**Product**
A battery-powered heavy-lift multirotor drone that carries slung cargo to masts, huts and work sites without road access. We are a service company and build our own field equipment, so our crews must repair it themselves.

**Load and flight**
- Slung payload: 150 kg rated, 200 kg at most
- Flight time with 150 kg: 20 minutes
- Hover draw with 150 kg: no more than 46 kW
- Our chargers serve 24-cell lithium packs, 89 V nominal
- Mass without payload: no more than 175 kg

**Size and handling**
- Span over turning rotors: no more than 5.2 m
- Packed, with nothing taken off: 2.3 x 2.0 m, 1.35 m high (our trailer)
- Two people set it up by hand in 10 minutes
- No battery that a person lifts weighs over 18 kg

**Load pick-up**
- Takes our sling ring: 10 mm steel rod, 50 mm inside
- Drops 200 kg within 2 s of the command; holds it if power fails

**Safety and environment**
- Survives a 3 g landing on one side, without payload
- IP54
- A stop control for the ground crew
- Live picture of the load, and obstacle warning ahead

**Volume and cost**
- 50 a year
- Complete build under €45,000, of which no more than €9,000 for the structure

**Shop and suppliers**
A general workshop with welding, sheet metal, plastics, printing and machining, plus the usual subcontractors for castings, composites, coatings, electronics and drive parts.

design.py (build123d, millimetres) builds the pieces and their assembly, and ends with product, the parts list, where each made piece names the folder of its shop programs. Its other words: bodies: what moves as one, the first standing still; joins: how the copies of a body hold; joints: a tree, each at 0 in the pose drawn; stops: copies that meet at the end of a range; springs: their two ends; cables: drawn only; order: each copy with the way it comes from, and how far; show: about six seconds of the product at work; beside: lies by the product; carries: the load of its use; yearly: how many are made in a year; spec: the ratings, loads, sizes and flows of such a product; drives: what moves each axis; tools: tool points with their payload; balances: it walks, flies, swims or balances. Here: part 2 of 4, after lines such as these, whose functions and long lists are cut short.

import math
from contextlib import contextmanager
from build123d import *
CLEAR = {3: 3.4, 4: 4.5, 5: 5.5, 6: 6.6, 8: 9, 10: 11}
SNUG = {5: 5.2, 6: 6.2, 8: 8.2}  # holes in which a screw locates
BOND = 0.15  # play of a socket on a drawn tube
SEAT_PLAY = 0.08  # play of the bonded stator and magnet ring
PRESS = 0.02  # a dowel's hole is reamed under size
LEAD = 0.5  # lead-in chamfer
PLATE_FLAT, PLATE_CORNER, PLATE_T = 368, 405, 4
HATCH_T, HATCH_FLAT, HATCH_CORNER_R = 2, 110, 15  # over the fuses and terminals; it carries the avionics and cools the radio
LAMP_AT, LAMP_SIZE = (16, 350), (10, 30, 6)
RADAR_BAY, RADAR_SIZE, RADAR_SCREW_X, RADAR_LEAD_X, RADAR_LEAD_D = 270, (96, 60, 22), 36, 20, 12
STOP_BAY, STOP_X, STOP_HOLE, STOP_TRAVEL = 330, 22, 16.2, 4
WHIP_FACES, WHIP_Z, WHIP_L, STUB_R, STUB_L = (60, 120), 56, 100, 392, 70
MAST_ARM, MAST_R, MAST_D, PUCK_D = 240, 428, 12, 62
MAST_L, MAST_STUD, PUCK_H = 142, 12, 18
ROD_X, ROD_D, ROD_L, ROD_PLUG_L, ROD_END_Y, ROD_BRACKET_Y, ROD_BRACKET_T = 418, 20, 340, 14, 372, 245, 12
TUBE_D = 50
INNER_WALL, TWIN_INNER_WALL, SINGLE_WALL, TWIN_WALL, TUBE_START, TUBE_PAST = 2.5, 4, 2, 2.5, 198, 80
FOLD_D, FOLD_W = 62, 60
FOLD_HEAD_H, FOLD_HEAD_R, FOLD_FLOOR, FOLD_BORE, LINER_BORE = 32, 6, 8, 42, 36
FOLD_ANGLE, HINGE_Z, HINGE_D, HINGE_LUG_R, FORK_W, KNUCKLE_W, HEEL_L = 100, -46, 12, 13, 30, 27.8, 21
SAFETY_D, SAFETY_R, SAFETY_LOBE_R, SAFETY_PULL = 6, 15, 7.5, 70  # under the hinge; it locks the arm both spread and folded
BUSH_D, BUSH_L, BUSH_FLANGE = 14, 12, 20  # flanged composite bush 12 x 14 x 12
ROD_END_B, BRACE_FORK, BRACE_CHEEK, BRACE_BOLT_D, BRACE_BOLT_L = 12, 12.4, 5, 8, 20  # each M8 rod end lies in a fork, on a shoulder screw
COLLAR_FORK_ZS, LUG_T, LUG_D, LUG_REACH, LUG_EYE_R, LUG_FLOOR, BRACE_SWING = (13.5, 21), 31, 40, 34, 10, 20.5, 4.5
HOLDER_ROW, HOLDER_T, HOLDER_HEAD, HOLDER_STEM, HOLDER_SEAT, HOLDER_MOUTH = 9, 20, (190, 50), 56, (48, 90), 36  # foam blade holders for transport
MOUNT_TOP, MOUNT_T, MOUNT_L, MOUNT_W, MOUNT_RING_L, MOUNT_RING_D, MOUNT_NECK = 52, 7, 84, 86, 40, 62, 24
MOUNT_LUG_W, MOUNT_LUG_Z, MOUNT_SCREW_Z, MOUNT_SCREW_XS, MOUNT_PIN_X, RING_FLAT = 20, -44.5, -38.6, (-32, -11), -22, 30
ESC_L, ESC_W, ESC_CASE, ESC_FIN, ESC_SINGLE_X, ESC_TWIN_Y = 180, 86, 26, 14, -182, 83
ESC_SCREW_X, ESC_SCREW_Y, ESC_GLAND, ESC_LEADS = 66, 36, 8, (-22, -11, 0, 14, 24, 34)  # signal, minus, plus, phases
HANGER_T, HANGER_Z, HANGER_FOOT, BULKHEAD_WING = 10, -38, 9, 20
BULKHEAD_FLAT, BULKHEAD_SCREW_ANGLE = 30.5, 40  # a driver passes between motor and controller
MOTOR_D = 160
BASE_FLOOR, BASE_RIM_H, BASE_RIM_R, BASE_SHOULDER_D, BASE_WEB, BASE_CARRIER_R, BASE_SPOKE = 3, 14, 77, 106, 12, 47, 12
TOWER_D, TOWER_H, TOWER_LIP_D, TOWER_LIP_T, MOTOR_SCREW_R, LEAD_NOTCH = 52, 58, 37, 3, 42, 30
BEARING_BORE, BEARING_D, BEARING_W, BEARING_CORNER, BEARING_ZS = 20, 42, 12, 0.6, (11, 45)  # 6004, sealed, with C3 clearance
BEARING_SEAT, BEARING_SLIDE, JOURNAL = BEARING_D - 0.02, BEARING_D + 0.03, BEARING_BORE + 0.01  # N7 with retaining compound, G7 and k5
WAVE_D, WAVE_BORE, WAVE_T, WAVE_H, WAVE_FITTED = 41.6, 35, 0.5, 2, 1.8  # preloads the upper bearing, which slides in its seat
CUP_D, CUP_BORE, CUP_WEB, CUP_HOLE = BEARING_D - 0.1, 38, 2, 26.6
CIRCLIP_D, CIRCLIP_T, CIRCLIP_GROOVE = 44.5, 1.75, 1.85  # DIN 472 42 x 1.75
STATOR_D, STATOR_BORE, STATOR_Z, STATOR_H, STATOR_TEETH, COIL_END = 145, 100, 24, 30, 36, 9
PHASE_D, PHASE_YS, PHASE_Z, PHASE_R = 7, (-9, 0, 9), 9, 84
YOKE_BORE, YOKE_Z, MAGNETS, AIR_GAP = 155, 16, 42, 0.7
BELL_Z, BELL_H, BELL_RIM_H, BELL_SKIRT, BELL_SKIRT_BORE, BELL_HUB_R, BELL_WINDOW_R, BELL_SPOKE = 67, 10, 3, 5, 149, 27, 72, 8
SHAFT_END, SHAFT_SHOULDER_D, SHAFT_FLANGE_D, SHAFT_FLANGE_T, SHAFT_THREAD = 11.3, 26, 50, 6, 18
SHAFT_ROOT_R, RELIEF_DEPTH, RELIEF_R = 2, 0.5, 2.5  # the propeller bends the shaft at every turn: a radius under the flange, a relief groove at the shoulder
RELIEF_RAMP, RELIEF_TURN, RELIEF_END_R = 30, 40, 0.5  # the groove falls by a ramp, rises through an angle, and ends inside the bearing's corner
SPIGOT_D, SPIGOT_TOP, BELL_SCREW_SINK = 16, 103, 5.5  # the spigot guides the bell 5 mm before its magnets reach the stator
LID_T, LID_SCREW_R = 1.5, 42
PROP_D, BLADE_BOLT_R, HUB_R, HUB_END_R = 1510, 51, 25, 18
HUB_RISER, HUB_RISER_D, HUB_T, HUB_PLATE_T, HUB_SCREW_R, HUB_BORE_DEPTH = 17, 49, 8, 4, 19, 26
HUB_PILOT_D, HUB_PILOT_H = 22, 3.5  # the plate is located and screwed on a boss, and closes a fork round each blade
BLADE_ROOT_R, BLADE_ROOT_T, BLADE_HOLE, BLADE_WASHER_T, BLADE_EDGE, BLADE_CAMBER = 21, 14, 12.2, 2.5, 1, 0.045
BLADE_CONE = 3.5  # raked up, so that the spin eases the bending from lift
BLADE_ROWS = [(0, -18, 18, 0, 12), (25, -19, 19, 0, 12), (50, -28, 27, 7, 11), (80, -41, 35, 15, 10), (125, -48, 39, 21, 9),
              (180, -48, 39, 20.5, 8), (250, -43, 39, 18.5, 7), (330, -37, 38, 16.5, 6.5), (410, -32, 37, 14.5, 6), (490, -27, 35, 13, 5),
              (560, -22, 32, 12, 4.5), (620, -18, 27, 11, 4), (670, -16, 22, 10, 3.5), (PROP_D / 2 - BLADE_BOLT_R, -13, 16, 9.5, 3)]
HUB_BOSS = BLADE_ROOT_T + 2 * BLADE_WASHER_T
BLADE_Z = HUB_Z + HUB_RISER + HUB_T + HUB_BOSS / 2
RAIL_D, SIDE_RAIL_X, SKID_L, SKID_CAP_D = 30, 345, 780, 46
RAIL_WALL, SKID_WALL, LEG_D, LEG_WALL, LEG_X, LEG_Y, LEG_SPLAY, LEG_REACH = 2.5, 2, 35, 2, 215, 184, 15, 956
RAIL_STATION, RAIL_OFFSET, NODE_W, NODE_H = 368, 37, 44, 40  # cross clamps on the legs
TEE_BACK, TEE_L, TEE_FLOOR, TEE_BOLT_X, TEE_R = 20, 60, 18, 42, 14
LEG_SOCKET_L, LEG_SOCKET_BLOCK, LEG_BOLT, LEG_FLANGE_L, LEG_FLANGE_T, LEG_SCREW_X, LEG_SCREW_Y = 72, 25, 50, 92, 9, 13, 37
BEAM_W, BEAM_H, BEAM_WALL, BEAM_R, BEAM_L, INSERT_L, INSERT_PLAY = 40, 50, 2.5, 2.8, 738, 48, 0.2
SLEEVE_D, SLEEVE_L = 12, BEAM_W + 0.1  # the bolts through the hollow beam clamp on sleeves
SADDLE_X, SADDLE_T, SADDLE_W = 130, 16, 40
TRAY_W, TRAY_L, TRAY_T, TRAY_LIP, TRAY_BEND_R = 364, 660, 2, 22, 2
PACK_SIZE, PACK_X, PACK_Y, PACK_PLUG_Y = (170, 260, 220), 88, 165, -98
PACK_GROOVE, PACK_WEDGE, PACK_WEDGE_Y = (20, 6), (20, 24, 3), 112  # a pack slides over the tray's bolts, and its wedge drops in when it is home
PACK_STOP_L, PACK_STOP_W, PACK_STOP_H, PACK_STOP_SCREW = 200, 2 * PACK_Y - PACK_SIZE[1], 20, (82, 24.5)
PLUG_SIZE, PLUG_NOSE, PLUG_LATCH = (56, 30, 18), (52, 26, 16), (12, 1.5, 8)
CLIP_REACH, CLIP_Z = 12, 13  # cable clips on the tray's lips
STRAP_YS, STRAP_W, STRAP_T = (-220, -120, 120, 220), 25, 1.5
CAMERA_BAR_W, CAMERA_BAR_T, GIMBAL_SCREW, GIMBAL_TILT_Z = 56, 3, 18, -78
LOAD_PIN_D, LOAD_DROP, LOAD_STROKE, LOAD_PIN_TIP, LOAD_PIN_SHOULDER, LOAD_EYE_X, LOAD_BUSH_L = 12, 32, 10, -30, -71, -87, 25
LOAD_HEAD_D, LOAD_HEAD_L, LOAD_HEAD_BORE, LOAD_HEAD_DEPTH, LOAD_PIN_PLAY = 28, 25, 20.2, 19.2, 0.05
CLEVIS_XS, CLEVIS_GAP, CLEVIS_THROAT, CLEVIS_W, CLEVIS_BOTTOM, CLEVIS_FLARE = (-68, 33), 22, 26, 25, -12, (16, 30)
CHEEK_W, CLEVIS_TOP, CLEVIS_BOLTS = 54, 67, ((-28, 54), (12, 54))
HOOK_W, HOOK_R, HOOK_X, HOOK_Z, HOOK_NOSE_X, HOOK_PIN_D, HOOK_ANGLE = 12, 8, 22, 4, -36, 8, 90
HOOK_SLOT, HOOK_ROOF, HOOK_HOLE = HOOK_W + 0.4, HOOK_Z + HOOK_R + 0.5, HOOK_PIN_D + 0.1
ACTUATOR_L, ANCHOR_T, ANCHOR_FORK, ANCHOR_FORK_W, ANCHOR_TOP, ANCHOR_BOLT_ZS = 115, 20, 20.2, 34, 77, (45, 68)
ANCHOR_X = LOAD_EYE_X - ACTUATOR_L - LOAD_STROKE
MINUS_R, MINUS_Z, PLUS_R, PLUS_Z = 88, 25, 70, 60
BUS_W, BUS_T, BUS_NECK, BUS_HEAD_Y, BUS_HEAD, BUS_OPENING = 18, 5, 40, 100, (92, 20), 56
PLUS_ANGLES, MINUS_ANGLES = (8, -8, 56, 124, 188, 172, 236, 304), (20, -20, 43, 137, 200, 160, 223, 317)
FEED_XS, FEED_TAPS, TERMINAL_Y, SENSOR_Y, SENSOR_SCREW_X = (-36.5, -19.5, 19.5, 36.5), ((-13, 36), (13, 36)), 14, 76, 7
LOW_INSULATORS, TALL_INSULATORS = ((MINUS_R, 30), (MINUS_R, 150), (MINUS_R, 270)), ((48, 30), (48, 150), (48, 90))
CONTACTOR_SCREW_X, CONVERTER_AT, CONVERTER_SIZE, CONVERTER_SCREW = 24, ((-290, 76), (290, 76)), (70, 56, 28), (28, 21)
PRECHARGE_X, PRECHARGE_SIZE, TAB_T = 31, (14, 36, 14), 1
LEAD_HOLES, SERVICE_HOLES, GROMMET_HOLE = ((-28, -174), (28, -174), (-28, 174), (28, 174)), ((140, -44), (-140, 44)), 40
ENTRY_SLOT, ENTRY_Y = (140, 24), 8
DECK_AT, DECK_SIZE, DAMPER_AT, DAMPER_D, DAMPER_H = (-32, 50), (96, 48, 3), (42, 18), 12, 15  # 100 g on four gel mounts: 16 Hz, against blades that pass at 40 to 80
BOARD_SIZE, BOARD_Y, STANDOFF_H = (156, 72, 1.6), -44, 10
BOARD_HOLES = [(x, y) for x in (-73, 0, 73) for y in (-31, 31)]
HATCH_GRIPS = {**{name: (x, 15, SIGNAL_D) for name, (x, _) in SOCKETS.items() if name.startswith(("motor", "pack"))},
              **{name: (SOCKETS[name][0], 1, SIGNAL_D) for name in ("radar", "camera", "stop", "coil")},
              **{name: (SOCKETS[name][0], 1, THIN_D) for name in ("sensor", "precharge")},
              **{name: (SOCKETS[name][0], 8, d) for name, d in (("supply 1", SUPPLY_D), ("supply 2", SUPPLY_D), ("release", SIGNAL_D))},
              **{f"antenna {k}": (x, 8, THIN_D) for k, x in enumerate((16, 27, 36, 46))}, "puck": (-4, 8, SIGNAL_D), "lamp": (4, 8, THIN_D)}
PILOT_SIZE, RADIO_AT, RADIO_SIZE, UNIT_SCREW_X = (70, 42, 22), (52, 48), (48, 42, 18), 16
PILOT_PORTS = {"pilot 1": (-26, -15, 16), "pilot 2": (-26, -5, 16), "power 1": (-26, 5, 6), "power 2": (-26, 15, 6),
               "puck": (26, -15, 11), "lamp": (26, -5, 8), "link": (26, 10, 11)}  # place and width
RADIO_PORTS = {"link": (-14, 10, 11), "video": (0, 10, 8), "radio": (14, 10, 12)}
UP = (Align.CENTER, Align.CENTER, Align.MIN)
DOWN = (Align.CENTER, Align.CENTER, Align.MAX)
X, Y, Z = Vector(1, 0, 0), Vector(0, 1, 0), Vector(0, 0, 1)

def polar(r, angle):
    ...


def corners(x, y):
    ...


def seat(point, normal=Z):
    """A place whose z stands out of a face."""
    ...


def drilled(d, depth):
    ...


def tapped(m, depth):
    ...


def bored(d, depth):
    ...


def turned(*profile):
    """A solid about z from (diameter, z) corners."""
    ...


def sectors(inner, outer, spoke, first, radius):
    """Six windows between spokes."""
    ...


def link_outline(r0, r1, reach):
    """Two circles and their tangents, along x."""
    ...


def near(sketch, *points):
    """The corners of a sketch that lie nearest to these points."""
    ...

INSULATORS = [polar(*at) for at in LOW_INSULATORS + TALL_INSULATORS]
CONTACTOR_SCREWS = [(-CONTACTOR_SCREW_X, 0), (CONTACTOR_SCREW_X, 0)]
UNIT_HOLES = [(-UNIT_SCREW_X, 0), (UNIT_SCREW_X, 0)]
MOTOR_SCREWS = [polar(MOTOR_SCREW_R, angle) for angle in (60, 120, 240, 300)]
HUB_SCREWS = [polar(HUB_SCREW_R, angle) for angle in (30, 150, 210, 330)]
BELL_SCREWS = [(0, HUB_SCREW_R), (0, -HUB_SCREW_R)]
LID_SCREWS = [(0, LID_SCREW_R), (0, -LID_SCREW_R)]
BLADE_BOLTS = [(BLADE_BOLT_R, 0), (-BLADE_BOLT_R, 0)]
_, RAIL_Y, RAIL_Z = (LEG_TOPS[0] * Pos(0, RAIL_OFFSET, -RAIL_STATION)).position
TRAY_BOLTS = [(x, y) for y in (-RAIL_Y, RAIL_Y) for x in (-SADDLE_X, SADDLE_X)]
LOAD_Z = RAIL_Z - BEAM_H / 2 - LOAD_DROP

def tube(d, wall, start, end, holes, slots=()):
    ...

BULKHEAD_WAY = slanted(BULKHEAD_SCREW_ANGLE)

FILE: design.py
def make_controller_hanger():
    with BuildPart() as p:
        with BuildSketch(Plane.YZ) as s:
            Circle(MOUNT_RING_D / 2)
            Rectangle(2 * RING_FLAT, 2 * MOUNT_RING_D, mode=Mode.INTERSECT)
            with Locations((0, HANGER_Z + HANGER_FOOT / 2)):
                Rectangle(ESC_W, HANGER_FOOT)
            fillet(near(s, (9, HANGER_Z + HANGER_FOOT), (-9, HANGER_Z + HANGER_FOOT)), 4.5)
        extrude(amount=HANGER_T / 2, both=True)
        with Locations(*[seat((side * HANGER_T / 2, 0, 0), X * side) for side in (1, -1)]):
            bored(TUBE_D + BOND, HANGER_T)
        with Locations(seat((0, RING_FLAT, 0), Y)):
            drilled(5, 2 * RING_FLAT)
        with Locations(*[seat((0, side * ESC_SCREW_Y, HANGER_Z), -Z) for side in (1, -1)]):
            drilled(4, HANGER_FOOT)
    return p.part


def make_pod_bulkhead():
    post = ESC_TWIN_Y - HANGER_FOOT
    with BuildPart() as p:
        with BuildSketch(Plane.YZ) as s:
            Circle(MOUNT_RING_D / 2)
            Rectangle(2 * BULKHEAD_FLAT, 2 * MOUNT_RING_D, rotation=BULKHEAD_SCREW_ANGLE, mode=Mode.INTERSECT)
            Rectangle(2 * ESC_TWIN_Y, BULKHEAD_WING)
            with GridLocations(ESC_TWIN_Y + post, 0, 2, 1):
                Rectangle(HANGER_FOOT, ESC_W)
            fillet(near(s, *corners(RING_FLAT, BULKHEAD_WING / 2), *corners(post, BULKHEAD_WING / 2)), 8.5)
        extrude(amount=HANGER_T / 2, both=True)
        with Locations(*[seat((side * HANGER_T / 2, 0, 0), X * side) for side in (1, -1)]):
            bored(TUBE_D + BOND, HANGER_T)
        with Locations(seat(BULKHEAD_WAY * BULKHEAD_FLAT, BULKHEAD_WAY)):
            drilled(5, 2 * BULKHEAD_FLAT)
        with Locations(*[seat((0, y, z), (0, y, 0)) for y, z in corners(ESC_TWIN_Y, ESC_SCREW_Y)]):
            drilled(4, HANGER_FOOT)
    return p.part


# Motor: z is its axis, the leads leave toward -x

BEARING_TOP = BEARING_ZS[1] + BEARING_W
CIRCLIP_Z = BEARING_ZS[0] + BEARING_W  # the lower bearing lies between the tower's lip and the circlip, and takes the thrust either way
CUP_ZS = (CIRCLIP_Z + CIRCLIP_T, BEARING_ZS[1] - WAVE_FITTED)
STATOR_TOP = STATOR_Z + STATOR_H


def make_motor_base():
    carrier, groove, lip = STATOR_BORE - SEAT_PLAY, CIRCLIP_Z + CIRCLIP_GROOVE, BEARING_ZS[0] - TOWER_LIP_T
    with BuildPart() as p:
        add(turned((BEARING_D + 2 * LEAD, 0), (MOTOR_D - 2 * LEAD, 0), (MOTOR_D, LEAD), (MOTOR_D, BASE_RIM_H), (2 * BASE_RIM_R, BASE_RIM_H),
                   (2 * BASE_RIM_R, BASE_FLOOR), (BASE_SHOULDER_D, BASE_FLOOR), (BASE_SHOULDER_D, STATOR_Z), (carrier, STATOR_Z),
                   (carrier, STATOR_TOP - LEAD), (carrier - 2 * LEAD, STATOR_TOP), (2 * BASE_CARRIER_R, STATOR_TOP), (2 * BASE_CARRIER_R, BASE_WEB),
                   (TOWER_D, BASE_WEB), (TOWER_D, TOWER_H), (BEARING_SLIDE + 2 * LEAD, TOWER_H), (BEARING_SLIDE, TOWER_H - LEAD),
                   (BEARING_SLIDE, groove), (CIRCLIP_D, groove), (CIRCLIP_D, CIRCLIP_Z), (BEARING_SEAT, CIRCLIP_Z), (BEARING_SEAT, BEARING_ZS[0]),
                   (TOWER_LIP_D, BEARING_ZS[0]), (TOWER_LIP_D, lip), (BEARING_D, lip), (BEARING_D, LEAD)))
        extrude(sectors(TOWER_D / 2 + 1, BASE_CARRIER_R - 1, BASE_SPOKE, 0, 5.5), amount=BASE_WEB, mode=Mode.SUBTRACT)
        extrude(sectors(BASE_SHOULDER_D / 2 + 3, BASE_RIM_R - 3, BASE_SPOKE, 0, 5.5), amount=BASE_FLOOR, mode=Mode.SUBTRACT)
        with Locations((-MOTOR_D / 2, 0, BASE_FLOOR)):
            Box(20, LEAD_NOTCH, BASE_RIM_H, align=UP, mode=Mode.SUBTRACT)
        with Locations(*MOTOR_SCREWS):
            Cylinder(3, BASE_WEB, align=UP, mode=Mode.SUBTRACT)
    return p.part


def make_motor_bell():
    skirt, top = YOKE_BORE - SEAT_PLAY, BELL_Z + BELL_H
    with BuildPart() as p:
        add(turned((SPIGOT_D + 2 * LEAD, BELL_Z), (BELL_SKIRT_BORE, BELL_Z), (BELL_SKIRT_BORE, BELL_Z - BELL_SKIRT), (skirt - 2 * LEAD, BELL_Z - BELL_SKIRT),
                   (skirt, BELL_Z - BELL_SKIRT + LEAD), (skirt, BELL_Z), (MOTOR_D, BELL_Z), (MOTOR_D, top), (SPIGOT_D, top), (SPIGOT_D, BELL_Z + LEAD)))
        extrude(sectors(BELL_HUB_R, BELL_WINDOW_R, BELL_SPOKE, 30, 5.5), amount=top, mode=Mode.SUBTRACT)
        with BuildSketch(Plane.XY.offset(BELL_Z + BELL_RIM_H)):  # the spokes stand on as fan vanes
            add(sectors(BELL_HUB_R + 20, MOTOR_D, BELL_SPOKE, 30, 5.5))
        extrude(amount=BELL_H, mode=Mode.SUBTRACT)
        with Locations(*[(x, y, top) for x, y in HUB_SCREWS]):
            drilled(CLEAR[6], BELL_H)
        with Locations(*[(x, y, top) for x, y in BELL_SCREWS]):
            drilled(CLEAR[5], BELL_H)
            drilled(10, BELL_SCREW_SINK)
        with Locations(*[(x, y, top) for x, y in LID_SCREWS]):
            drilled(4, BELL_H)
    return p.part


def shaft_relief():
    """The relief groove as (diameter, z): the head and foot of its ramp, where its two radii meet, and its end on the shoulder."""
    x, z = polar(RELIEF_R - RELIEF_END_R, RELIEF_TURN)
    centre, level = JOURNAL / 2 - RELIEF_DEPTH + RELIEF_R, BEARING_TOP - RELIEF_END_R - z
    foot, meet = [(centre - dx, level + dz) for dx, dz in (polar(RELIEF_R, -RELIEF_RAMP), polar(RELIEF_R, RELIEF_TURN))]
    head = (JOURNAL / 2, foot[1] - (JOURNAL / 2 - foot[0]) / math.tan(math.radians(RELIEF_RAMP)))
    return [(2 * r, z) for r, z in (head, foot, meet, (centre - x, BEARING_TOP))]


def make_motor_shaft():
    spigot, flange = SPIGOT_D - 0.02, BELL_Z - SHAFT_FLANGE_T
    head, foot, meet, end = shaft_relief()
    profile = [(d / 2, z) for d, z in (
        meet, end, (SHAFT_SHOULDER_D, BEARING_TOP), (SHAFT_SHOULDER_D, flange), (SHAFT_FLANGE_D, flange), (SHAFT_FLANGE_D, BELL_Z), (spigot, BELL_Z),
        (spigot, SPIGOT_TOP - 1), (spigot - 2, SPIGOT_TOP), (0, SPIGOT_TOP), (0, SHAFT_END), (JOURNAL - 2 * LEAD, SHAFT_END), (JOURNAL, SHAFT_END + LEAD), head, foot)]
    with BuildPart() as p:
        with BuildSketch(Plane.XZ) as s:
            with BuildLine():
                RadiusArc(profile[-1], profile[0], RELIEF_R)
                RadiusArc(profile[0], profile[1], RELIEF_END_R)
                Polyline(*profile[1:])
            make_face()
            fillet(near(s, (SHAFT_SHOULDER_D / 2, flange)), SHAFT_ROOT_R)
        revolve(axis=Axis.Z)
        with Locations(seat((0, 0, SHAFT_END), -Z)):
            tapped(8, SHAFT_THREAD)
        for m, places in ((6, HUB_SCREWS), (5, BELL_SCREWS)):
            with Locations(*[(x, y, BELL_Z) for x, y in places]):
                drilled(m, SHAFT_FLANGE_T)
    return p.part


def make_bearing_spacer():
    bore, low, high = BEARING_BORE + 0.2, BEARING_ZS[0] + BEARING_W, BEARING_ZS[1]
    return turned((bore, low), (SHAFT_SHOULDER_D, low), (SHAFT_SHOULDER_D, high), (bore + 2 * LEAD, high), (bore, high - LEAD))


def make_spring_cup():
    """Stands on the circlip and carries the wave washer; its web centres the spacer for the shaft."""
    low, high = CUP_ZS
    return turned((CUP_BORE, low), (CUP_D - 2 * LEAD, low), (CUP_D, low + LEAD), (CUP_D, high), (CUP_HOLE, high), (CUP_HOLE, high - CUP_WEB), (CUP_BORE, high - CUP_WEB))


def make_motor_lid():
    with BuildPart() as p:
        with BuildSketch():
            Circle(MOTOR_D / 2)
            for d, places in ((SPIGOT_D + 0.5, [(0, 0)]), (CLEAR[6], HUB_SCREWS), (CLEAR[4], LID_SCREWS)):
                with Locations(*places):
                    Circle(d / 2, mode=Mode.SUBTRACT)
        extrude(amount=LID_T)
    return p.part


# Propeller

def hub_outline():
    slant = math.degrees(math.acos((HUB_R - HUB_END_R) / BLADE_BOLT_R))
    (x0, y0), (x1, y1) = polar(HUB_R, slant), polar(HUB_END_R, slant)
    with BuildSketch(mode=Mode.PRIVATE) as s:
        with BuildLine():
            for k in (1, -1):
                end = k * (BLADE_BOLT_R + x1)
                Line((k * x0, -k * y0), (end, -k * y1))
                ThreePointArc((end, -k * y1), (k * (BLADE_BOLT_R + HUB_END_R), 0), (end, k * y1))
                Line((end, k * y1), (k * x0, k * y0))
                ThreePointArc((k * x0, k * y0), (0, k * HUB_R), (-k * x0, k * y0))
        make_face()
    return s.sketch


def make_propeller_hub():
    top = HUB_RISER + HUB_T
    with BuildPart() as p:
        Cylinder(HUB_RISER_D / 2, top + HUB_BOSS, align=UP)
        with BuildSketch(Plane.XY.offset(HUB_RISER)):
            add(hub_outline())
        extrude(amount=HUB_T)
        with Locations((0, 0, top + HUB_BOSS)):
            Cylinder(HUB_PILOT_D / 2 - 0.01, HUB_PILOT_H, align=UP)
        chamfer(p.edges().group_by(Axis.Z)[-1], LEAD)
        with Locations(seat((0, 0, 0), -Z)):
            bored(SPIGOT_D, HUB_BORE_DEPTH)
        with Locations(*[(x, y, top) for x, y in BLADE_BOLTS]):
            bored(12, HUB_T)
        with Locations(*HUB_SCREWS):
            Hole(CLEAR[6] / 2)
    return p.part


def make_hub_plate():
    with BuildPart() as p:
        with BuildSketch():
            add(hub_outline())
            for d, places in ((HUB_PILOT_D, [(0, 0)]), (12, BLADE_BOLTS), (CLEAR[6], HUB_SCREWS)):
                with Locations(*places):
                    Circle(d / 2, mode=Mode.SUBTRACT)
        extrude(amount=HUB_PLATE_T)
    return p.part


def blade_section(x, trail, lead, pitch, thick, hand):
    """A cambered aerofoil across x, with a narrow land at each edge."""
    chord, rise = lead - trail, math.tan(math.radians(pitch))
    camber = BLADE_CAMBER * chord * min(pitch / 6, 1)
    cone = max(x - BLADE_ROWS[1][0], 0) * math.tan(math.radians(BLADE_CONE))
    stations = (0, 0.02, 0.08, 0.18, 0.33, 0.5, 0.68, 0.85, 1)

    def skin(way):
        return [(x, hand * (lead - u * chord), cone + (lead - u * chord) * rise + 4 * camber * (u * (1 - u) - 0.2)
                 + way * (BLADE_EDGE / 2 + 1.3 * (thick - BLADE_EDGE) * math.sqrt(u) * (1 - u))) for u in stations]

    top, under, marks = skin(1), skin(-1), list(range(len(stations)))
    return Wire([Edge.make_spline(top, parameters=marks), Edge.make_line(top[-1], under[-1]),
                 Edge.make_spline(under[::-1], parameters=marks), Edge.make_line(under[0], top[0])])


def blade_root():
    with BuildPart(mode=Mode.PRIVATE) as p:
        with BuildSketch():
            Circle(BLADE_ROOT_R)
        extrude(amount=BLADE_ROOT_T / 2, both=True, taper=2)
    return p.part


def blade(hand):
    with BuildPart() as p:
        loft([Face(blade_section(*row, hand)) for row in BLADE_ROWS])
        add(blade_root())
        Hole(BLADE_HOLE / 2)
    return p.part


def make_anticlockwise_blade():
    return blade(1)


def make_clockwise_blade():
    return blade(-1)


def blade_holder(*sides):
    """Pushed onto an outer tube from the side, it grips the folded blades of the rotor above (1) or below (-1). It is turned round for the other hand."""
    station, trail, lead, pitch, thick = BLADE_ROWS[HOLDER_ROW]
    cone, rise = (station - BLADE_ROWS[1][0]) * math.tan(math.radians(BLADE_CONE)), math.tan(math.radians(pitch))
    with BuildPart() as p:
        with BuildSketch() as s:
            Circle(HOLDER_SEAT[1] / 2)
            levels = [side * (MOUNT_TOP + BLADE_Z) + cone for side in sides]
            for level in levels:
                with Locations((0, level / 2)):
                    Rectangle(HOLDER_STEM, abs(level))
                with Locations((0, level)):
                    Rectangle(*HOLDER_HEAD)
            fillet([v for v in s.vertices() if abs(v.X) > 1 and abs(v.Y) > 1], 12)
            Circle(HOLDER_SEAT[0] / 2, mode=Mode.SUBTRACT)
            Rectangle(HOLDER_SEAT[1], HOLDER_MOUTH, align=(Align.MIN, Align.CENTER), mode=Mode.SUBTRACT)
            for hand, level in zip(sides, levels):
                for way in (1, -1):
                    edge = trail if way == hand else lead  # the slot ends at the blade's inner edge, and is 1 mm narrower than the blade
                    with Locations(Pos(way * BLADE_BOLT_R + hand * edge, level + edge * rise) * Rot(0, 0, hand * pitch + 90 - 90 * way)):
                        with Locations((HOLDER_HEAD[0] / 4, 0)):
                            SlotOverall(HOLDER_HEAD[0] / 2, thick - 1, mode=Mode.SUBTRACT)
        extrude(amount=HOLDER_T)
    return p.part


def make_blade_holder():
    return blade_holder(1)


def make_twin_blade_holder():
    return blade_holder(1, -1)


# Lower frame

def socket_boss(d):
    """The section of a boss round a tube, with two flats for its bolt."""
    with BuildSketch(mode=Mode.PRIVATE) as s:
        Circle(d / 2 + 4.5)
        Rectangle(d + 7, 2 * d, mode=Mode.INTERSECT)
    return s.sketch


def tee(d):
    """A rail passes through along y; a tube of diameter d stands in the socket on +x."""
    width, height = d + 7, d + 10
    with BuildPart() as p:
        with BuildSketch(Plane.XZ) as s:
            Rectangle(2 * TEE_BACK, height)
            fillet(s.vertices().group_by(Axis.X)[0], TEE_R)
        extrude(amount=width / 2, both=True)
        with BuildSketch(Plane.YZ.offset(TEE_BACK)):
            add(socket_boss(d))
        extrude(amount=TEE_L - TEE_BACK)
        with Locations(*[seat((0, side * width / 2, 0), Y * side) for side in (1, -1)]):
            bored(RAIL_D + BOND, width)
        with Locations(seat((TEE_L, 0, 0), X)):
            bored(d + BOND, TEE_L - TEE_FLOOR)
        with Locations(seat((0, 0, height / 2)), seat((TEE_BOLT_X, width / 2, 0), Y)):
            drilled(SNUG[5], height)
    return p.part


def make_corner_tee():
    return tee(RAIL_D)


def make_foot_tee():
    return tee(LEG_D)


def make_cross_clamp():
    near_end, far_end = -NODE_W / 2, RAIL_OFFSET + NODE_H / 2
    with BuildPart() as p:
        with Locations((0, (near_end + far_end) / 2)):
            Box(NODE_W, far_end - near_end, NODE_H)
        fillet(p.edges().filter_by(Axis.Z).group_by(Axis.Y)[0], TEE_R)
        fillet(p.edges().filter_by(Axis.X).group_by(Axis.Y)[-1], TEE_R)
        with Locations(*[seat((0, 0, side * NODE_H / 2), Z * side) for side in (1, -1)]):
            bored(LEG_D + BOND, NODE_H)
        with Locations(*[seat((side * NODE_W / 2, RAIL_OFFSET, 0), X * side) for side in (1, -1)]):
            bored(RAIL_D + BOND, NODE_W)
        with Locations(seat((NODE_W / 2, 0, 0), X), seat((0, RAIL_OFFSET, NODE_H / 2))):
            drilled(SNUG[5], NODE_W)
    return p.part


LEG_FLANGE = Rot(-LEG_SPLAY, 0, 0)  # the bottom plate's underside, seen from the leg


def make_leg_socket():
    width, depth, slope = LEG_D + 7, LEG_D + 10, math.tan(math.radians(LEG_SPLAY))
    with BuildPart() as p:
        with BuildSketch(Plane.YZ) as s:
            with Locations(Rot(0, 0, -LEG_SPLAY)):
                Rectangle(LEG_FLANGE_L, LEG_FLANGE_T, align=(Align.CENTER, Align.MAX))
            Polygon((-depth / 2, slope * depth / 2 - 1), (-depth / 2, -LEG_SOCKET_BLOCK), (depth / 2, -LEG_SOCKET_BLOCK), (depth / 2, -slope * depth / 2 - 1), align=None)
            fillet(near(s, *[(y, -slope * y - LEG_FLANGE_T) for y in (-depth / 2, depth / 2)]), 5.5)
        extrude(amount=width / 2, both=True)
        with BuildSketch(Plane.XY.offset(-LEG_SOCKET_L)):
            add(socket_boss(LEG_D))
        extrude(amount=LEG_SOCKET_L - LEG_SOCKET_BLOCK)
        with Locations(seat((0, 0, -LEG_SOCKET_L), -Z)):
            bored(LEG_D + BOND, LEG_SOCKET_L - TEE_FLOOR)
        with Locations(seat((width / 2, 0, -LEG_BOLT), X)):
            drilled(SNUG[5], width)
        with Locations(LEG_FLANGE), Locations(*corners(LEG_SCREW_X, LEG_SCREW_Y)):
            drilled(6, LEG_FLANGE_T + 1)
    return p.part


BEAM_BOLTS = [*CLEVIS_BOLTS, *[(ANCHOR_X, z) for z in ANCHOR_BOLT_ZS]]
BEAM_HOLES = ([(Vector(x, 0, BEAM_H / 2), Z, SNUG[5], BEAM_H + 1) for x in (-SIDE_RAIL_X, SIDE_RAIL_X)]
              + [(Vector(x, BEAM_W / 2, z + LOAD_Z - RAIL_Z), Y, SLEEVE_D + 0.1, BEAM_W + 1) for x, z in BEAM_BOLTS])


def make_load_beam():
    with BuildPart() as p:
        with BuildSketch(Plane.YZ):
            RectangleRounded(BEAM_W, BEAM_H, BEAM_R)
            RectangleRounded(BEAM_W - 2 * BEAM_WALL, BEAM_H - 2 * BEAM_WALL, BEAM_R - BEAM_WALL, mode=Mode.SUBTRACT)
        extrude(amount=BEAM_L / 2, both=True)
        with Locations(*[seat((x, BEAM_W / 2, 0), Y) for x in (-SIDE_RAIL_X, SIDE_RAIL_X)]):
            drilled(RAIL_D + BOND, BEAM_W)
        for at, way, size, depth in BEAM_HOLES:
            with Locations(seat(at, way)):
                drilled(size, depth)
    return p.part


def make_beam_insert():
    width = BEAM_W - 2 * BEAM_WALL - INSERT_PLAY
    with BuildPart() as p:
        Box(INSERT_L, width, BEAM_H - 2 * BEAM_WALL - INSERT_PLAY)
        with Locations(*[seat((0, side * width / 2, 0), Y * side) for side in (1, -1)]):
            bored(RAIL_D + BOND, width)
        Hole(SNUG[5] / 2)
    return p.part


def make_beam_sleeve():
    return turned((SNUG[8], 0), (SLEEVE_D, 0), (SLEEVE_D, SLEEVE_L - LEAD), (SLEEVE_D - 2 * LEAD, SLEEVE_L), (SNUG[8], SLEEVE_L))


def make_tray_saddle():
    with BuildPart() as p:
        with BuildSketch(Plane.YZ):
            with Locations((0, (BEAM_H - SADDLE_W) / 4)):
                RectangleRounded(SADDLE_W, (BEAM_H + SADDLE_W) / 2, 10)
        extrude(amount=SADDLE_T / 2, both=True)
        with Locations(*[seat((side * SADDLE_T / 2, 0, 0), X * side) for side in (1, -1)]):
            bored(RAIL_D + BOND, SADDLE_T)
        Hole(SNUG[5] / 2)
    return p.part


def tray_cutouts():
    with BuildSketch(mode=Mode.PRIVATE) as s:
        with Locations(*TRAY_BOLTS):
            Circle(CLEAR[5] / 2)
        with Locations(*corners(PACK_X, PACK_Y)):
            with GridLocations(60, 84, 2, 2):
                RectangleRounded(44, 70, 10)
        with Locations(*corners(PACK_X, PACK_Y + PACK_WEDGE_Y)):
            RectangleRounded(PACK_WEDGE[0] + 1, PACK_WEDGE[1] + 1, 1)
        with Locations(*corners(*PACK_STOP_SCREW)):
            Circle(CLEAR[4] / 2)
        with Locations(*[(side * (PACK_X + PACK_SIZE[0] / 2 + STRAP_T / 2), y) for side in (1, -1) for y in STRAP_YS]):
            SlotOverall(STRAP_W + 7, 5, rotation=90)
    return s.sketch


def channel(width, height):
    """The section of a sheet with both edges bent up."""
    with BuildSketch(mode=Mode.PRIVATE) as s:
        Rectangle(width, height, align=(Align.CENTER, Align.MIN))
        fillet(s.vertices().group_by(Axis.Y)[0], TRAY_BEND_R + TRAY_T)
        with Locations((0, TRAY_T + height)):
            RectangleRounded(width - 2 * TRAY_T, 2 * height, TRAY_BEND_R, mode=Mode.SUBTRACT)
    return s.sketch


def make_battery_tray():
    with BuildPart() as p:
        with BuildSketch(Plane.XZ):
            add(channel(TRAY_W, TRAY_LIP))
        extrude(amount=TRAY_L / 2, both=True)
        extrude(tray_cutouts(), amount=TRAY_T, mode=Mode.SUBTRACT)
    return p.part


def pack_stop_cutouts():
    with BuildSketch(mode=Mode.PRIVATE) as s:
        with Locations(*corners(*PACK_STOP_SCREW)):
            Circle(CLEAR[4] / 2)
        RectangleRounded(PACK_STOP_L - 60, PACK_STOP_W - 26, 10)
    return s.sketch


def make_pack_stop():
    with BuildPart() as p:
        with BuildSketch(Plane.YZ):
            add(channel(PACK_STOP_W, PACK_STOP_H))
        extrude(amount=PACK_STOP_L / 2, both=True)
        extrude(pack_stop_cutouts(), amount=TRAY_T, mode=Mode.SUBTRACT)
    return p.part


def make_camera_bar():
    with BuildPart() as p:
        with BuildSketch():
            RectangleRounded(2 * SADDLE_X + 24, CAMERA_BAR_W, 12)
            with GridLocations(2 * SADDLE_X, 0, 2, 1):
                Circle(CLEAR[5] / 2, mode=Mode.SUBTRACT)
            with Locations(*corners(GIMBAL_SCREW, GIMBAL_SCREW)):
                Circle(CLEAR[4] / 2, mode=Mode.SUBTRACT)
            with GridLocations(150, 0, 2, 1):
                SlotOverall(76, 32, mode=Mode.SUBTRACT)
        extrude(amount=CAMERA_BAR_T)
    return p.part


ROD_REACH, ROD_EYE_R = ROD_X - SIDE_RAIL_X, 18


def make_antenna_bracket():
    with BuildPart() as p:
        extrude(link_outline(LUG_D / 2, ROD_EYE_R, ROD_REACH), amount=ROD_BRACKET_T)
        for x, d in ((0, RAIL_D + BOND), (ROD_REACH, ROD_D + 0.2)):
            with Locations(seat((x, 0, ROD_BRACKET_T)), seat((x, 0, 0), -Z)):
                bored(d, ROD_BRACKET_T)
        with Locations(seat((ROD_REACH + ROD_EYE_R, 0, ROD_BRACKET_T / 2), X)):
            drilled(5, ROD_EYE_R)
    return p.part


# Load release: the origin lies on the pin's axis

def make_load_clevis():
    half = [(CLEVIS_W / 2, CLEVIS_BOTTOM), (CLEVIS_W / 2, CLEVIS_FLARE[0]), (CHEEK_W / 2, CLEVIS_FLARE[1]), (CHEEK_W / 2, CLEVIS_TOP)]
    with BuildPart() as p:
        with BuildSketch(Plane.YZ.offset(CLEVIS_XS[0])) as s:
            Polygon(*half, *[(-y, z) for y, z in half[::-1]], align=None)
            fillet(near(s, half[1], (-half[1][0], half[1][1])), 10.5)
            fillet(s.vertices().group_by(Axis.Y)[0], 4)
        extrude(amount=CLEVIS_XS[1] - CLEVIS_XS[0])
        with Locations((0, 0, LOAD_DROP)):
            Box(BEAM_L, BEAM_W + 0.2, BEAM_H, align=UP, mode=Mode.SUBTRACT)
        with Locations((0, 0, CLEVIS_THROAT)):
            Box(CLEVIS_GAP, CHEEK_W, BEAM_H, align=DOWN, mode=Mode.SUBTRACT)
        with BuildSketch(Plane.XY.offset(HOOK_ROOF)):
            SlotCenterToCenter(2 * (1 - HOOK_NOSE_X), HOOK_SLOT)
        extrude(amount=-BEAM_H, mode=Mode.SUBTRACT)
        with Locations(seat((CLEVIS_XS[0], 0, 0), -X)):
            bored(BUSH_D, -CLEVIS_XS[0])
        with Locations(seat((HOOK_X, CLEVIS_W / 2, HOOK_Z), Y)):
            drilled(HOOK_PIN_D, CLEVIS_W)
        with Locations(*[seat((x, CHEEK_W / 2, z), Y) for x, z in CLEVIS_BOLTS]):
            drilled(SNUG[8], CHEEK_W)
    return p.part


def make_load_hook():
    top, under, rest = HOOK_Z + HOOK_R, HOOK_Z - HOOK_R, (LOAD_PIN_D - LOAD_PIN_PLAY) / 2
    tail, chin = HOOK_X + HOOK_ROOF - HOOK_Z, (LOAD_PIN_TIP + 5, rest)  # the tail's corner meets the roof of the slot when the hook hangs
    with BuildPart() as p:
        with BuildSketch(Plane.XZ) as s:
            Polygon((HOOK_NOSE_X, top), (HOOK_NOSE_X, rest), chin, (-CLEVIS_GAP / 2, under), (tail, under), (tail, top), align=None)
            fillet(near(s, (tail, top)), tail - HOOK_X)
            fillet(near(s, chin, (-CLEVIS_GAP / 2, under)), 6.5)
            fillet(near(s, (HOOK_NOSE_X, top)), 4)
            with Locations((HOOK_X, HOOK_Z)):
                Circle(HOOK_HOLE / 2, mode=Mode.SUBTRACT)
        extrude(amount=HOOK_W / 2, both=True)
    return p.part


def make_actuator_anchor():
    with BuildPart() as p:
        with BuildSketch(Plane.YZ) as s:
            half = [(ANCHOR_FORK_W / 2, -12), (ANCHOR_FORK_W / 2, 14), (CHEEK_W / 2, LOAD_DROP - 4), (CHEEK_W / 2, ANCHOR_TOP)]
            Polygon(*half, *[(-y, z) for y, z in half[::-1]], align=None)
            fillet(near(s, half[1], (-half[1][0], half[1][1])), 8.5)
            with Locations((0, LOAD_DROP + BEAM_H)):
                RectangleRounded(BEAM_W + 0.2, 2 * BEAM_H, BEAM_R, mode=Mode.SUBTRACT)
            RectangleRounded(ANCHOR_FORK, 40, 6, mode=Mode.SUBTRACT)
        extrude(amount=ANCHOR_T / 2, both=True)
        with Locations(*[seat((0, CHEEK_W / 2, z), Y) for z in ANCHOR_BOLT_ZS]):
            drilled(SNUG[8], CHEEK_W)
        with Locations(seat((0, CHEEK_W / 2, 0), Y)):
            drilled(SNUG[6], CHEEK_W)
    return p.part


def make_load_pin():
    pin, mouth = LOAD_PIN_D - LOAD_PIN_PLAY, LOAD_PIN_SHOULDER - LOAD_HEAD_L
    with BuildPart() as p:
        add(turned((0, LOAD_PIN_TIP), (pin - 2, LOAD_PIN_TIP), (pin, LOAD_PIN_TIP - 1), (pin, LOAD_PIN_SHOULDER), (LOAD_HEAD_D, LOAD_PIN_SHOULDER),
                   (LOAD_HEAD_D, mouth), (LOAD_HEAD_BORE + 2 * LEAD, mouth), (LOAD_HEAD_BORE, mouth + LEAD), (LOAD_HEAD_BORE, mouth + LOAD_HEAD_DEPTH), (0, mouth + LOAD_HEAD_DEPTH)))
        fillet(p.edges().filter_by(GeomType.CIRCLE).sort_by_distance((LOAD_HEAD_BORE / 2, 0, mouth + LOAD_HEAD_DEPTH))[0], 1)
        with Locations(seat((0, LOAD_HEAD_D / 2, LOAD_EYE_X), Y)):
            drilled(6 - PRESS, LOAD_HEAD_D)
    return p.part


# Power and avionics

def bus_ring(r):
    Circle(r + BUS_W / 2)
    Circle(r - BUS_W / 2, mode=Mode.SUBTRACT)


def bus_head(side, start):
    """A neck from start to the head that takes the four pack leads."""
    with Locations((0, side * (start + BUS_HEAD_Y) / 2)):
        Rectangle(BUS_NECK, BUS_HEAD_Y - start)
    with Locations((0, side * BUS_HEAD_Y)):
        RectangleRounded(*BUS_HEAD, 4)


SENSOR_SCREWS = [(-SENSOR_SCREW_X, SENSOR_Y), (SENSOR_SCREW_X, SENSOR_Y)]
# every lug is screwed from above into a tapped hole
MINUS_THREADS = [polar(MINUS_R, angle) for angle in MINUS_ANGLES] + [(x, -BUS_HEAD_Y) for x in FEED_XS]
PLUS_THREADS = [polar(PLUS_R, angle) for angle in PLUS_ANGLES]
FEED_THREADS = [*FEED_TAPS] + [(x, BUS_HEAD_Y) for x in FEED_XS]


def busbar(sketch, *holes):
    with BuildPart() as p:
        extrude(sketch, amount=BUS_T)
        for d, places in holes:
            with Locations(*places):
                Hole(d / 2)
    return p.part


def make_minus_busbar():
    with BuildSketch() as s:
        bus_ring(MINUS_R)
        bus_head(-1, MINUS_R)
    return busbar(s.sketch, (CLEAR[6], INSULATORS[:3]), (6, MINUS_THREADS))


def make_plus_busbar():
    with BuildSketch() as s:
        bus_ring(PLUS_R)
        Rectangle(BUS_OPENING, 2 * PLUS_R, align=(Align.CENTER, Align.MIN), mode=Mode.SUBTRACT)
        with Locations((0, -PLUS_R)):
            Rectangle(BUS_NECK, PLUS_R - TERMINAL_Y + 10, align=(Align.CENTER, Align.MIN))
        for r, angle in TALL_INSULATORS[:2]:
            with Locations(polar((r + PLUS_R) / 2 - 2, angle)):
                SlotCenterToCenter(PLUS_R - r - 4, BUS_W + 2, rotation=angle)
    return busbar(s.sketch, (CLEAR[6], INSULATORS[3:5]), (6, PLUS_THREADS), (CLEAR[8], [(0, -TERMINAL_Y)]))


def make_feed_busbar():
    with BuildSketch() as s:
        bus_head(1, TERMINAL_Y - 10)
    return busbar(s.sketch, (3, SENSOR_SCREWS), (CLEAR[6], INSULATORS[5:]), (6, FEED_THREADS), (CLEAR[8], [(0, TERMINAL_Y)]))


def make_avionics_deck():
    with BuildPart() as p:
        with BuildSketch():
            RectangleRounded(*DECK_SIZE[:2], 6)
            for d, places in ((CLEAR[4], corners(*DAMPER_AT)), (CLEAR[3], UNIT_HOLES)):
                with Locations(*places):
                    Circle(d / 2, mode=Mode.SUBTRACT)
        extrude(amount=DECK_SIZE[2])
    return p.part


def make_distribution_board():
    with BuildPart() as p:
        with BuildSketch():
            Rectangle(*BOARD_SIZE[:2])
            with Locations(*BOARD_HOLES):
                Circle(1.6, mode=Mode.SUBTRACT)
        extrude(amount=BOARD_SIZE[2])
    return p.part


# Standard parts

def screw(m, length, head, key):
    with BuildPart() as p:
        add(turned((0, -length), (m - 1.2, -length), (m, 0.6 - length), (m, 0), *head, (0, head[-1][1])))
        with BuildSketch(Plane.XY.offset(head[-1][1])):
            RegularPolygon(key / 2, 6, major_radius=False)
        extrude(amount=-head[-1][1] / 2, mode=Mode.SUBTRACT)
    return p.part

def make_cap_screw(m, length):  # ISO 4762
    d, key = {3: (5.5, 2.5), 4: (7, 3), 5: (8.5, 4), 6: (10, 5), 8: (13, 6)}[m]
    return screw(m, length, [(d, 0), (d, 0.9 * m), (0.9 * d, m)], key)


def make_button_screw(m, length):  # ISO 7380
    d, key = {3: (5.7, 2), 4: (7.6, 2.5), 5: (9.5, 3), 6: (10.5, 4), 8: (14, 5)}[m]
    return screw(m, length, [(d, 0), (d, 0.08 * m), (0.9 * d, 0.22 * m), (1.25 * key, 0.55 * m)], key)


def make_shoulder_screw(d, length):  # ISO 7379; the shoulder ends at z = 0
    m, tip, neck, head, height = {8: (6, 11, 4.6, 13, 5.5), 12: (10, 16, 7.9, 18, 8)}[d]
    with BuildPart() as p:
        add(turned((0, -tip), (m - 1.2, -tip), (m, 0.6 - tip), (m, -3), (neck, -3), (neck, 0), (d - 0.6, 0), (d - 0.03, 0.3), (d - 0.03, length),
                   (head, length), (head, length + height - 0.6), (head - 1.2, length + height), (0, length + height)))
        with BuildSketch(Plane.XY.offset(length + height)):
            RegularPolygon(d / 4, 6, major_radius=False)
        extrude(amount=-0.6 * height, mode=Mode.SUBTRACT)
    return p.part


def hexagon(flats, height, bore, collar=0):
    with BuildPart() as p:
        with BuildSketch():
            RegularPolygon(flats / 2, 6, major_radius=False)
        extrude(amount=height)
        if collar:
            Cylinder(0.46 * flats, collar, align=UP)
        Hole(bore / 2)
    return p.part


def make_lock_nut(m):  # ISO 10511
    flats, height, collar = {4: (7, 3.2, 5), 5: (8, 4.7, 6.2), 6: (10, 5.2, 7), 8: (13, 6.8, 9.2), 10: (16, 8.4, 11.4)}[m]
    return hexagon(flats, height, m, collar)


def make_thin_nut(m):  # ISO 4035
    return hexagon({6: 10, 8: 13}[m], m / 2, m)


def make_washer(bore, d, t):
    return turned((bore, 0), (d, 0), (d, t), (bore, t))


def make_dowel(d, length):  # ISO 2338
    return turned((0, 0), (0.8 * d, 0), (d, 0.1 * d), (d, length - 0.1 * d), (0.8 * d, length), (0, length))


def make_thumb_screw():
    return turned((0, -10), (4, -10), (5, -9.5), (5, 0), (10, 0), (10, 7.5), (20, 7.5), (20, 11.5), (0, 11.5))


def make_bearing_inner():
    with BuildPart() as p:
        add(turned((BEARING_BORE, 0), (27, 0), (27, 3.9), (24.8, 3.9), (24.8, 8.1), (27, 8.1), (27, BEARING_W), (BEARING_BORE, BEARING_W)))
        fillet(p.edges().filter_by(GeomType.CIRCLE).group_by(SortBy.RADIUS)[0], BEARING_CORNER)
    return p.part


def make_bearing_outer():
    return turned((25, 4), (27.2, 4), (27.2, 0.3), (35, 0.3), (35, 0), (BEARING_D, 0), (BEARING_D, BEARING_W), (35, BEARING_W), (35, BEARING_W - 0.3),
                  (27.2, BEARING_W - 0.3), (27.2, 8), (25, 8))


def make_circlip():
    with BuildPart() as p:
        with BuildSketch():
            Circle(CIRCLIP_D / 2)
            with Locations((0, -0.8)):
                Circle(CIRCLIP_D / 2 - 3.3, mode=Mode.SUBTRACT)
            with Locations((-6.3, -18), (6.3, -18)):
                Circle(2.9)
                Circle(1.25, mode=Mode.SUBTRACT)
            Rectangle(7.1, CIRCLIP_D, align=(Align.CENTER, Align.MAX), mode=Mode.SUBTRACT)
        extrude(amount=CIRCLIP_T)
    return p.part


def make_wave_washer():
    crest = (WAVE_H - WAVE_T) / 2
    inner, outer = (Edge.make_spline([(*polar(d / 2, a), crest + crest * math.cos(math.radians(3 * a))) for a in range(0, 360, 10)], periodic=True)
                    for d in (WAVE_BORE, WAVE_D))
    with BuildPart() as p:
        extrude(Face.make_surface_from_curves(inner, outer), amount=WAVE_T, dir=Z)
    return p.part


def make_pin_bush():
    return turned((LOAD_PIN_D, -LOAD_BUSH_L), (BUSH_D - 0.4, -LOAD_BUSH_L), (BUSH_D, 0.6 - LOAD_BUSH_L), (BUSH_D, 0), (LOAD_PIN_D + 0.6, 0), (LOAD_PIN_D, -0.3))


def make_hinge_bush():
    return turned((HINGE_D, 1 - BUSH_L), (BUSH_D - 0.4, 1 - BUSH_L), (BUSH_D, 1.6 - BUSH_L), (BUSH_D, 0), (BUSH_FLANGE, 0), (BUSH_FLANGE, 1), (HINGE_D + 1, 1), (HINGE_D, 0.5))


def make_safety_pin():
    with BuildPart() as p:
        add(turned((0, -FOLD_W - 7), (SAFETY_D - 2, -FOLD_W - 7), (SAFETY_D, -FOLD_W - 6), (SAFETY_D, 0), (10, 0), (10, 2), (SAFETY_D, 2), (SAFETY_D, 10), (0, 10)))
        with Locations(Location((0, 0, 19), (90, 0, 0))):
            Torus(11.75, 0.75)
    return p.part


def make_rod_end():
    with BuildPart() as p:
        with Locations(Rot(90, 0, 0)):
            Cylinder(12, 9)
            fillet(p.edges().filter_by(GeomType.CIRCLE), 1.3)
            Cone(6.5, 5.2, ROD_END_B / 2, align=UP)
        with Locations(Rot(-90, 0, 0)):
            Cone(6.5, 5.2, ROD_END_B / 2, align=UP)
        add(turned((0, -42), (6.3, -42), (8, -40.8), (8, -10), (0, -10)))
        with Locations(Rot(90, 0, 0)):
            Hole(4.02)
    return p.part


def make_tube_plug(d, wall):
    rib = 1.025 * (d - 2 * wall)
    return turned((0, -1), (rib - 7, -1), (rib - 7, -10), (rib - 2, -10), (rib, -8), (rib, 0), (d, 0), (d, 2), (d - 3, 3), (0, 3))


def make_tube_bung(lanes, wall=INNER_WALL):
    """Seals the leads into the root of an arm; the tube squeezes its skirt by a sixth."""
    with BuildPart() as p:
        rib = 1.025 * (TUBE_D - 2 * wall)
        add(turned((0, -1), (rib - 7, -1), (rib - 7, -8), (rib - 2, -8), (rib, -6), (rib, 0), (TUBE_D - 1, 0), (TUBE_D - 1, 2), (0, 2)))
        for y, z, d in lanes:
            with Locations((-y, z)):
                Hole(d / 2)
    return p.part


def make_fold_liner():
    """The leads bend over its rounded mouth, clear of the metal."""
    bore, rim, sunk = LINER_BORE / 2, (FOLD_BORE - BOND) / 2, -0.3
    with BuildPart() as p:
        with BuildSketch(Plane.XZ) as s:
            Polygon((bore, sunk), (bore, -FOLD_FLOOR - 2), (rim, -FOLD_FLOOR - 2), (rim + 1, -FOLD_FLOOR), (rim, -FOLD_FLOOR), (rim, sunk), align=None)
            fillet(near(s, (bore, sunk)), 2.8)
        revolve(axis=Axis.Z)
    return p.part


def make_slot_grommet(slot, wall):
    """Lines a cable slot that faces +z in an arm tube."""
    _, length, width = slot
    with BuildPart() as p:
        with BuildSketch():
            SlotOverall(length + 3, width + 3)
            SlotOverall(length - 3, width - 3, mode=Mode.SUBTRACT)
        extrude(amount=TUBE_D)
        with Locations(Rot(0, 90, 0)):
            Cylinder(TUBE_D / 2 + 1.5, 2 * length, mode=Mode.INTERSECT)
            Cylinder(TUBE_D / 2 - wall - 0.5, 2 * length, mode=Mode.SUBTRACT)
        add(tube(TUBE_D, 2 * wall, -length, length, [], [((0, length, width), Z)]), mode=Mode.SUBTRACT)
    return p.part


def make_skid_cap():
    return turned((0, 0), (RAIL_D - 1, 0), (RAIL_D - 1, -36), (SKID_CAP_D - 6, -36), (SKID_CAP_D, -28), (SKID_CAP_D, 2), (SKID_CAP_D - 6, 5), (0, 5))


def make_grommet(grips):
    with BuildPart() as p:
        add(turned((0, -2.2), (42, -2.2), (43, 0), (GROMMET_HOLE, 0), (GROMMET_HOLE, PLATE_T), (48, PLATE_T), (48, PLATE_T + 2.2), (0, PLATE_T + 2.2)))
        for x, y, d in grips:
            with Locations((x, y)):
                Hole(d / 2)
    return p.part


def make_hatch_grommet():
    length, width = ENTRY_SLOT
    with BuildPart() as p:
        for z, height, lip in ((-HATCH_T - 1.5, 1.5, 2), (-HATCH_T, HATCH_T, 0), (0, 1.5, 3)):
            with BuildSketch(Plane.XY.offset(z)):
                with Locations((0, ENTRY_Y)):
                    SlotOverall(length + lip, width + lip)
            extrude(amount=height)
        for x, y, d in HATCH_GRIPS.values():
            with Locations((x, y)):
                Hole(d / 2)
    return p.part


def make_cable_clip():
    with BuildPart() as p:
        Box(2, 12, 14, align=(Align.MIN, Align.CENTER, Align.CENTER))
        with BuildSketch():
            Rectangle(CLIP_REACH, 3, align=(Align.MIN, Align.CENTER))
            with Locations((CLIP_REACH, 0)):
                Circle(3.6)
                Circle(2.1, mode=Mode.SUBTRACT)
        extrude(amount=3, both=True)
    return p.part


def make_damper():
    return turned((0, -10), (3, -10), (4, -9.5), (4, 0), (DAMPER_D, 0), (DAMPER_D, DAMPER_H), (4, DAMPER_H), (4, DAMPER_H - 6), (0, DAMPER_H - 6))


def make_insulator(height):
    with BuildPart() as p:
        Cylinder(8, height, align=UP)
        with Locations(seat((0, 0, height)), seat((0, 0, 0), -Z)):
            drilled(6, 9)
    return p.part


# hole, palm width and thickness, reach, barrel
TAP_LUG, FUSED_LUG, MOTOR_LUG, PACK_LUG = (6.4, 11, 1, 20, 5.6), (6.4, 11, 1, 30, 10), (6.4, 12, 2, 24, 7.5), (6.4, 13, 2.5, 25, 9)
MOTOR_FUSE = (6.4, 14, 3, 68, 14)


def make_cable_lug(hole, width, t, reach, barrel):
    with BuildPart() as p:
        with BuildSketch():
            with Locations((width / 4, 0)):
                RectangleRounded(1.5 * width, width, 0.45 * width)
            Circle(hole / 2, mode=Mode.SUBTRACT)
        extrude(amount=t)
        with Locations(seat((reach, 0, barrel / 2 + 0.1), X)):
            Cylinder(barrel / 2, reach - 0.7 * width, align=DOWN)
    return p.part


# Bought units

def make_stator_core():
    with BuildPart() as p:
        with BuildSketch(Plane.XY.offset(STATOR_Z)):
            Circle(STATOR_BORE / 2 + 5)
            with PolarLocations(STATOR_D / 2 - 10, STATOR_TEETH):
                Rectangle(18, 5)
            with PolarLocations(STATOR_D / 2 - 1, STATOR_TEETH):
                Rectangle(1.6, 10)
            Circle(STATOR_BORE / 2, mode=Mode.SUBTRACT)
        extrude(amount=STATOR_H)
    return p.part


def make_stator_winding():
    middle, ring_z = STATOR_BORE / 2 + 13, STATOR_Z - COIL_END
    with BuildPart() as p:
        with Locations((0, 0, STATOR_Z + STATOR_H / 2)), PolarLocations(middle, STATOR_TEETH):
            Box(14, 9, STATOR_H + 2 * COIL_END)
            Box(14, 5, STATOR_H, mode=Mode.SUBTRACT)
        add(turned((2 * middle - 8, ring_z - 5), (2 * middle + 8, ring_z - 5), (2 * middle + 8, ring_z + 1), (2 * middle - 8, ring_z + 1)))
        with Locations(*[seat((-PHASE_R, y, PHASE_Z), -X) for y in PHASE_YS]):
            Cylinder(PHASE_D / 2, PHASE_R - middle, align=DOWN)
    return p.part


def make_magnet_ring():
    with BuildPart() as p:
        add(turned((YOKE_BORE, YOKE_Z), (MOTOR_D, YOKE_Z), (MOTOR_D, BELL_Z), (YOKE_BORE, BELL_Z)))
        with Locations((0, 0, STATOR_Z)), PolarLocations(STATOR_D / 2 + AIR_GAP + 2.5, MAGNETS):
            Box(5, 9.5, STATOR_H, align=UP)
    return p.part


def make_controller():
    with BuildPart() as p:
        with BuildSketch():
            RectangleRounded(ESC_L, ESC_W, 8)
        extrude(amount=ESC_CASE)
        with Locations((0, 0, ESC_CASE)), GridLocations(0, 7, 1, 9):
            Box(ESC_L - 8, 2, ESC_FIN, align=UP)
        with Locations(*[seat((ESC_L / 2, y, ESC_CASE / 2), X) for y in ESC_LEADS]):
            Cylinder(4.8, ESC_GLAND, align=UP)
        with Locations(*corners(ESC_SCREW_X, ESC_SCREW_Y)):
            Hole(CLEAR[4] / 2)
    return p.part


def case(size, screws, m, depth):
    """A unit's case with tapped holes in its underside."""
    with BuildPart(mode=Mode.PRIVATE) as p:
        with BuildSketch():
            RectangleRounded(*size[:2], 4)
        extrude(amount=size[2])
        chamfer(p.edges().group_by(Axis.Z)[-1], 1.5)
        with Locations(*screws):
            Cylinder(m / 2, depth, align=UP, mode=Mode.SUBTRACT)
    return p.part


RADAR_HOLES = [(-RADAR_SCREW_X, 0), (RADAR_SCREW_X, 0)]


def ports(sockets, z):
    for x, y, width in sockets.values():
        with Locations((x, y, z)):
            Box(width, 5, 4, align=UP)


def make_flight_controller():
    with BuildPart() as p:
        add(case((*PILOT_SIZE[:2], 12), UNIT_HOLES, 3, 7))
        with Locations((0, 0, 12)):  # the inertial unit, between two rows of sockets
            Box(32, 32, PILOT_SIZE[2] - 12, align=UP)
        ports(PILOT_PORTS, 12)
    return p.part


def make_radio():
    with BuildPart() as p:
        add(case(RADIO_SIZE, UNIT_HOLES, 3, 7))
        with Locations((0, -8, RADIO_SIZE[2])), GridLocations(7, 0, 6, 1):
            Cylinder(2.5, 4, align=UP)
        ports(RADIO_PORTS, RADIO_SIZE[2])
    return p.part


def make_status_lamp():
    with BuildPart() as p:
        with BuildSketch():
            RectangleRounded(*LAMP_SIZE[:2], 3)
        extrude(amount=LAMP_SIZE[2])
        fillet(p.edges().group_by(Axis.Z)[-1], 2.5)
    return p.part


def make_radar():
    with BuildPart() as p:
        add(case(RADAR_SIZE, RADAR_HOLES, 4, 8))
        with Locations((RADAR_LEAD_X, 0)):
            Cylinder(5, 8, align=DOWN)
    return p.part


def make_converter():
    with BuildPart() as p:
        add(case((*CONVERTER_SIZE[:2], CONVERTER_SIZE[2] - 8), corners(*CONVERTER_SCREW)[:2], 4, 8))
        with Locations((0, 0, CONVERTER_SIZE[2] - 8)), GridLocations(0, 7, 1, 7):
            Box(CONVERTER_SIZE[0] - 6, 2, 8, align=UP)
    return p.part


def make_contactor():
    with BuildPart() as p:
        Cylinder(38, PLUS_Z - 5, align=UP)
        fillet(p.edges().group_by(Axis.Z)[-1], 4)
        with Locations((0, TERMINAL_Y, PLUS_Z), (0, -TERMINAL_Y, PLUS_Z)):
            Cylinder(9, 5, align=DOWN)
            drilled(8, 13)
        with Locations(*CONTACTOR_SCREWS):
            Cylinder(2.5, 10, align=UP, mode=Mode.SUBTRACT)
        with Locations((38, 0, 42)):  # coil socket
            Box(10, 12, 8)
    return p.part


def make_precharge_module():
    with BuildPart() as p:
        with BuildSketch():
            with GridLocations(0, 2 * TERMINAL_Y, 1, 2):
                Circle(7.5)
                Rectangle(PRECHARGE_X, 6, align=(Align.MIN, Align.CENTER))
                Circle(4.2, mode=Mode.SUBTRACT)
        extrude(amount=TAB_T)
        with Locations((PRECHARGE_X, 0, TAB_T / 2)):
            Box(*PRECHARGE_SIZE, align=UP)
    return p.part


def make_current_sensor():
    with BuildPart() as p:
        Box(BUS_NECK, 14, 7, align=UP)
        with GridLocations(2 * SENSOR_SCREW_X, 0, 2, 1):
            Hole(CLEAR[3] / 2)
    return p.part


def antenna(length, base, tip):
    return turned((0, -9), (5, -9), (6, -8.5), (6, 0), (base, 0), (base, 16), (tip + 2, 22), (tip, length - 2), (tip - 3, length), (0, length))


def make_whip_antenna():
    return antenna(WHIP_L, 12, 7)


def make_stub_antenna():
    return antenna(STUB_L, 15, 13)


def make_rod_antenna():
    return turned((0, -ROD_PLUG_L), (12, -ROD_PLUG_L), (12, 0), (ROD_D, 0), (ROD_D, ROD_L - 3), (ROD_D - 6, ROD_L), (0, ROD_L))


def make_satellite_puck():
    with BuildPart() as p:
        Cylinder(PUCK_D / 2, PUCK_H, align=UP)
        fillet(p.edges().group_by(Axis.Z)[-1], 8)
        Cylinder(4, MAST_STUD + 1, align=UP, mode=Mode.SUBTRACT)
    return p.part


def make_stop_body():
    with BuildPart() as p:
        add(turned((0, -12), (16, -12), (16, 0), (20, 0), (20, 5), (13.4, 5), (13.4, 0), (0, 0)))
        with Locations((0, 0, -12)):
            Box(11, 11, 16, align=DOWN)
    return p.part


def make_stop_head():
    return turned((0, STOP_TRAVEL), (13.2, STOP_TRAVEL), (13.2, 13), (30, 13), (30, 20), (26, 25), (16, 27), (0, 27))


LATCH_ARM_Y, BARB = PLUG_SIZE[1] / 2 + 1.5, (0.6, 3)  # the pack plug's latch
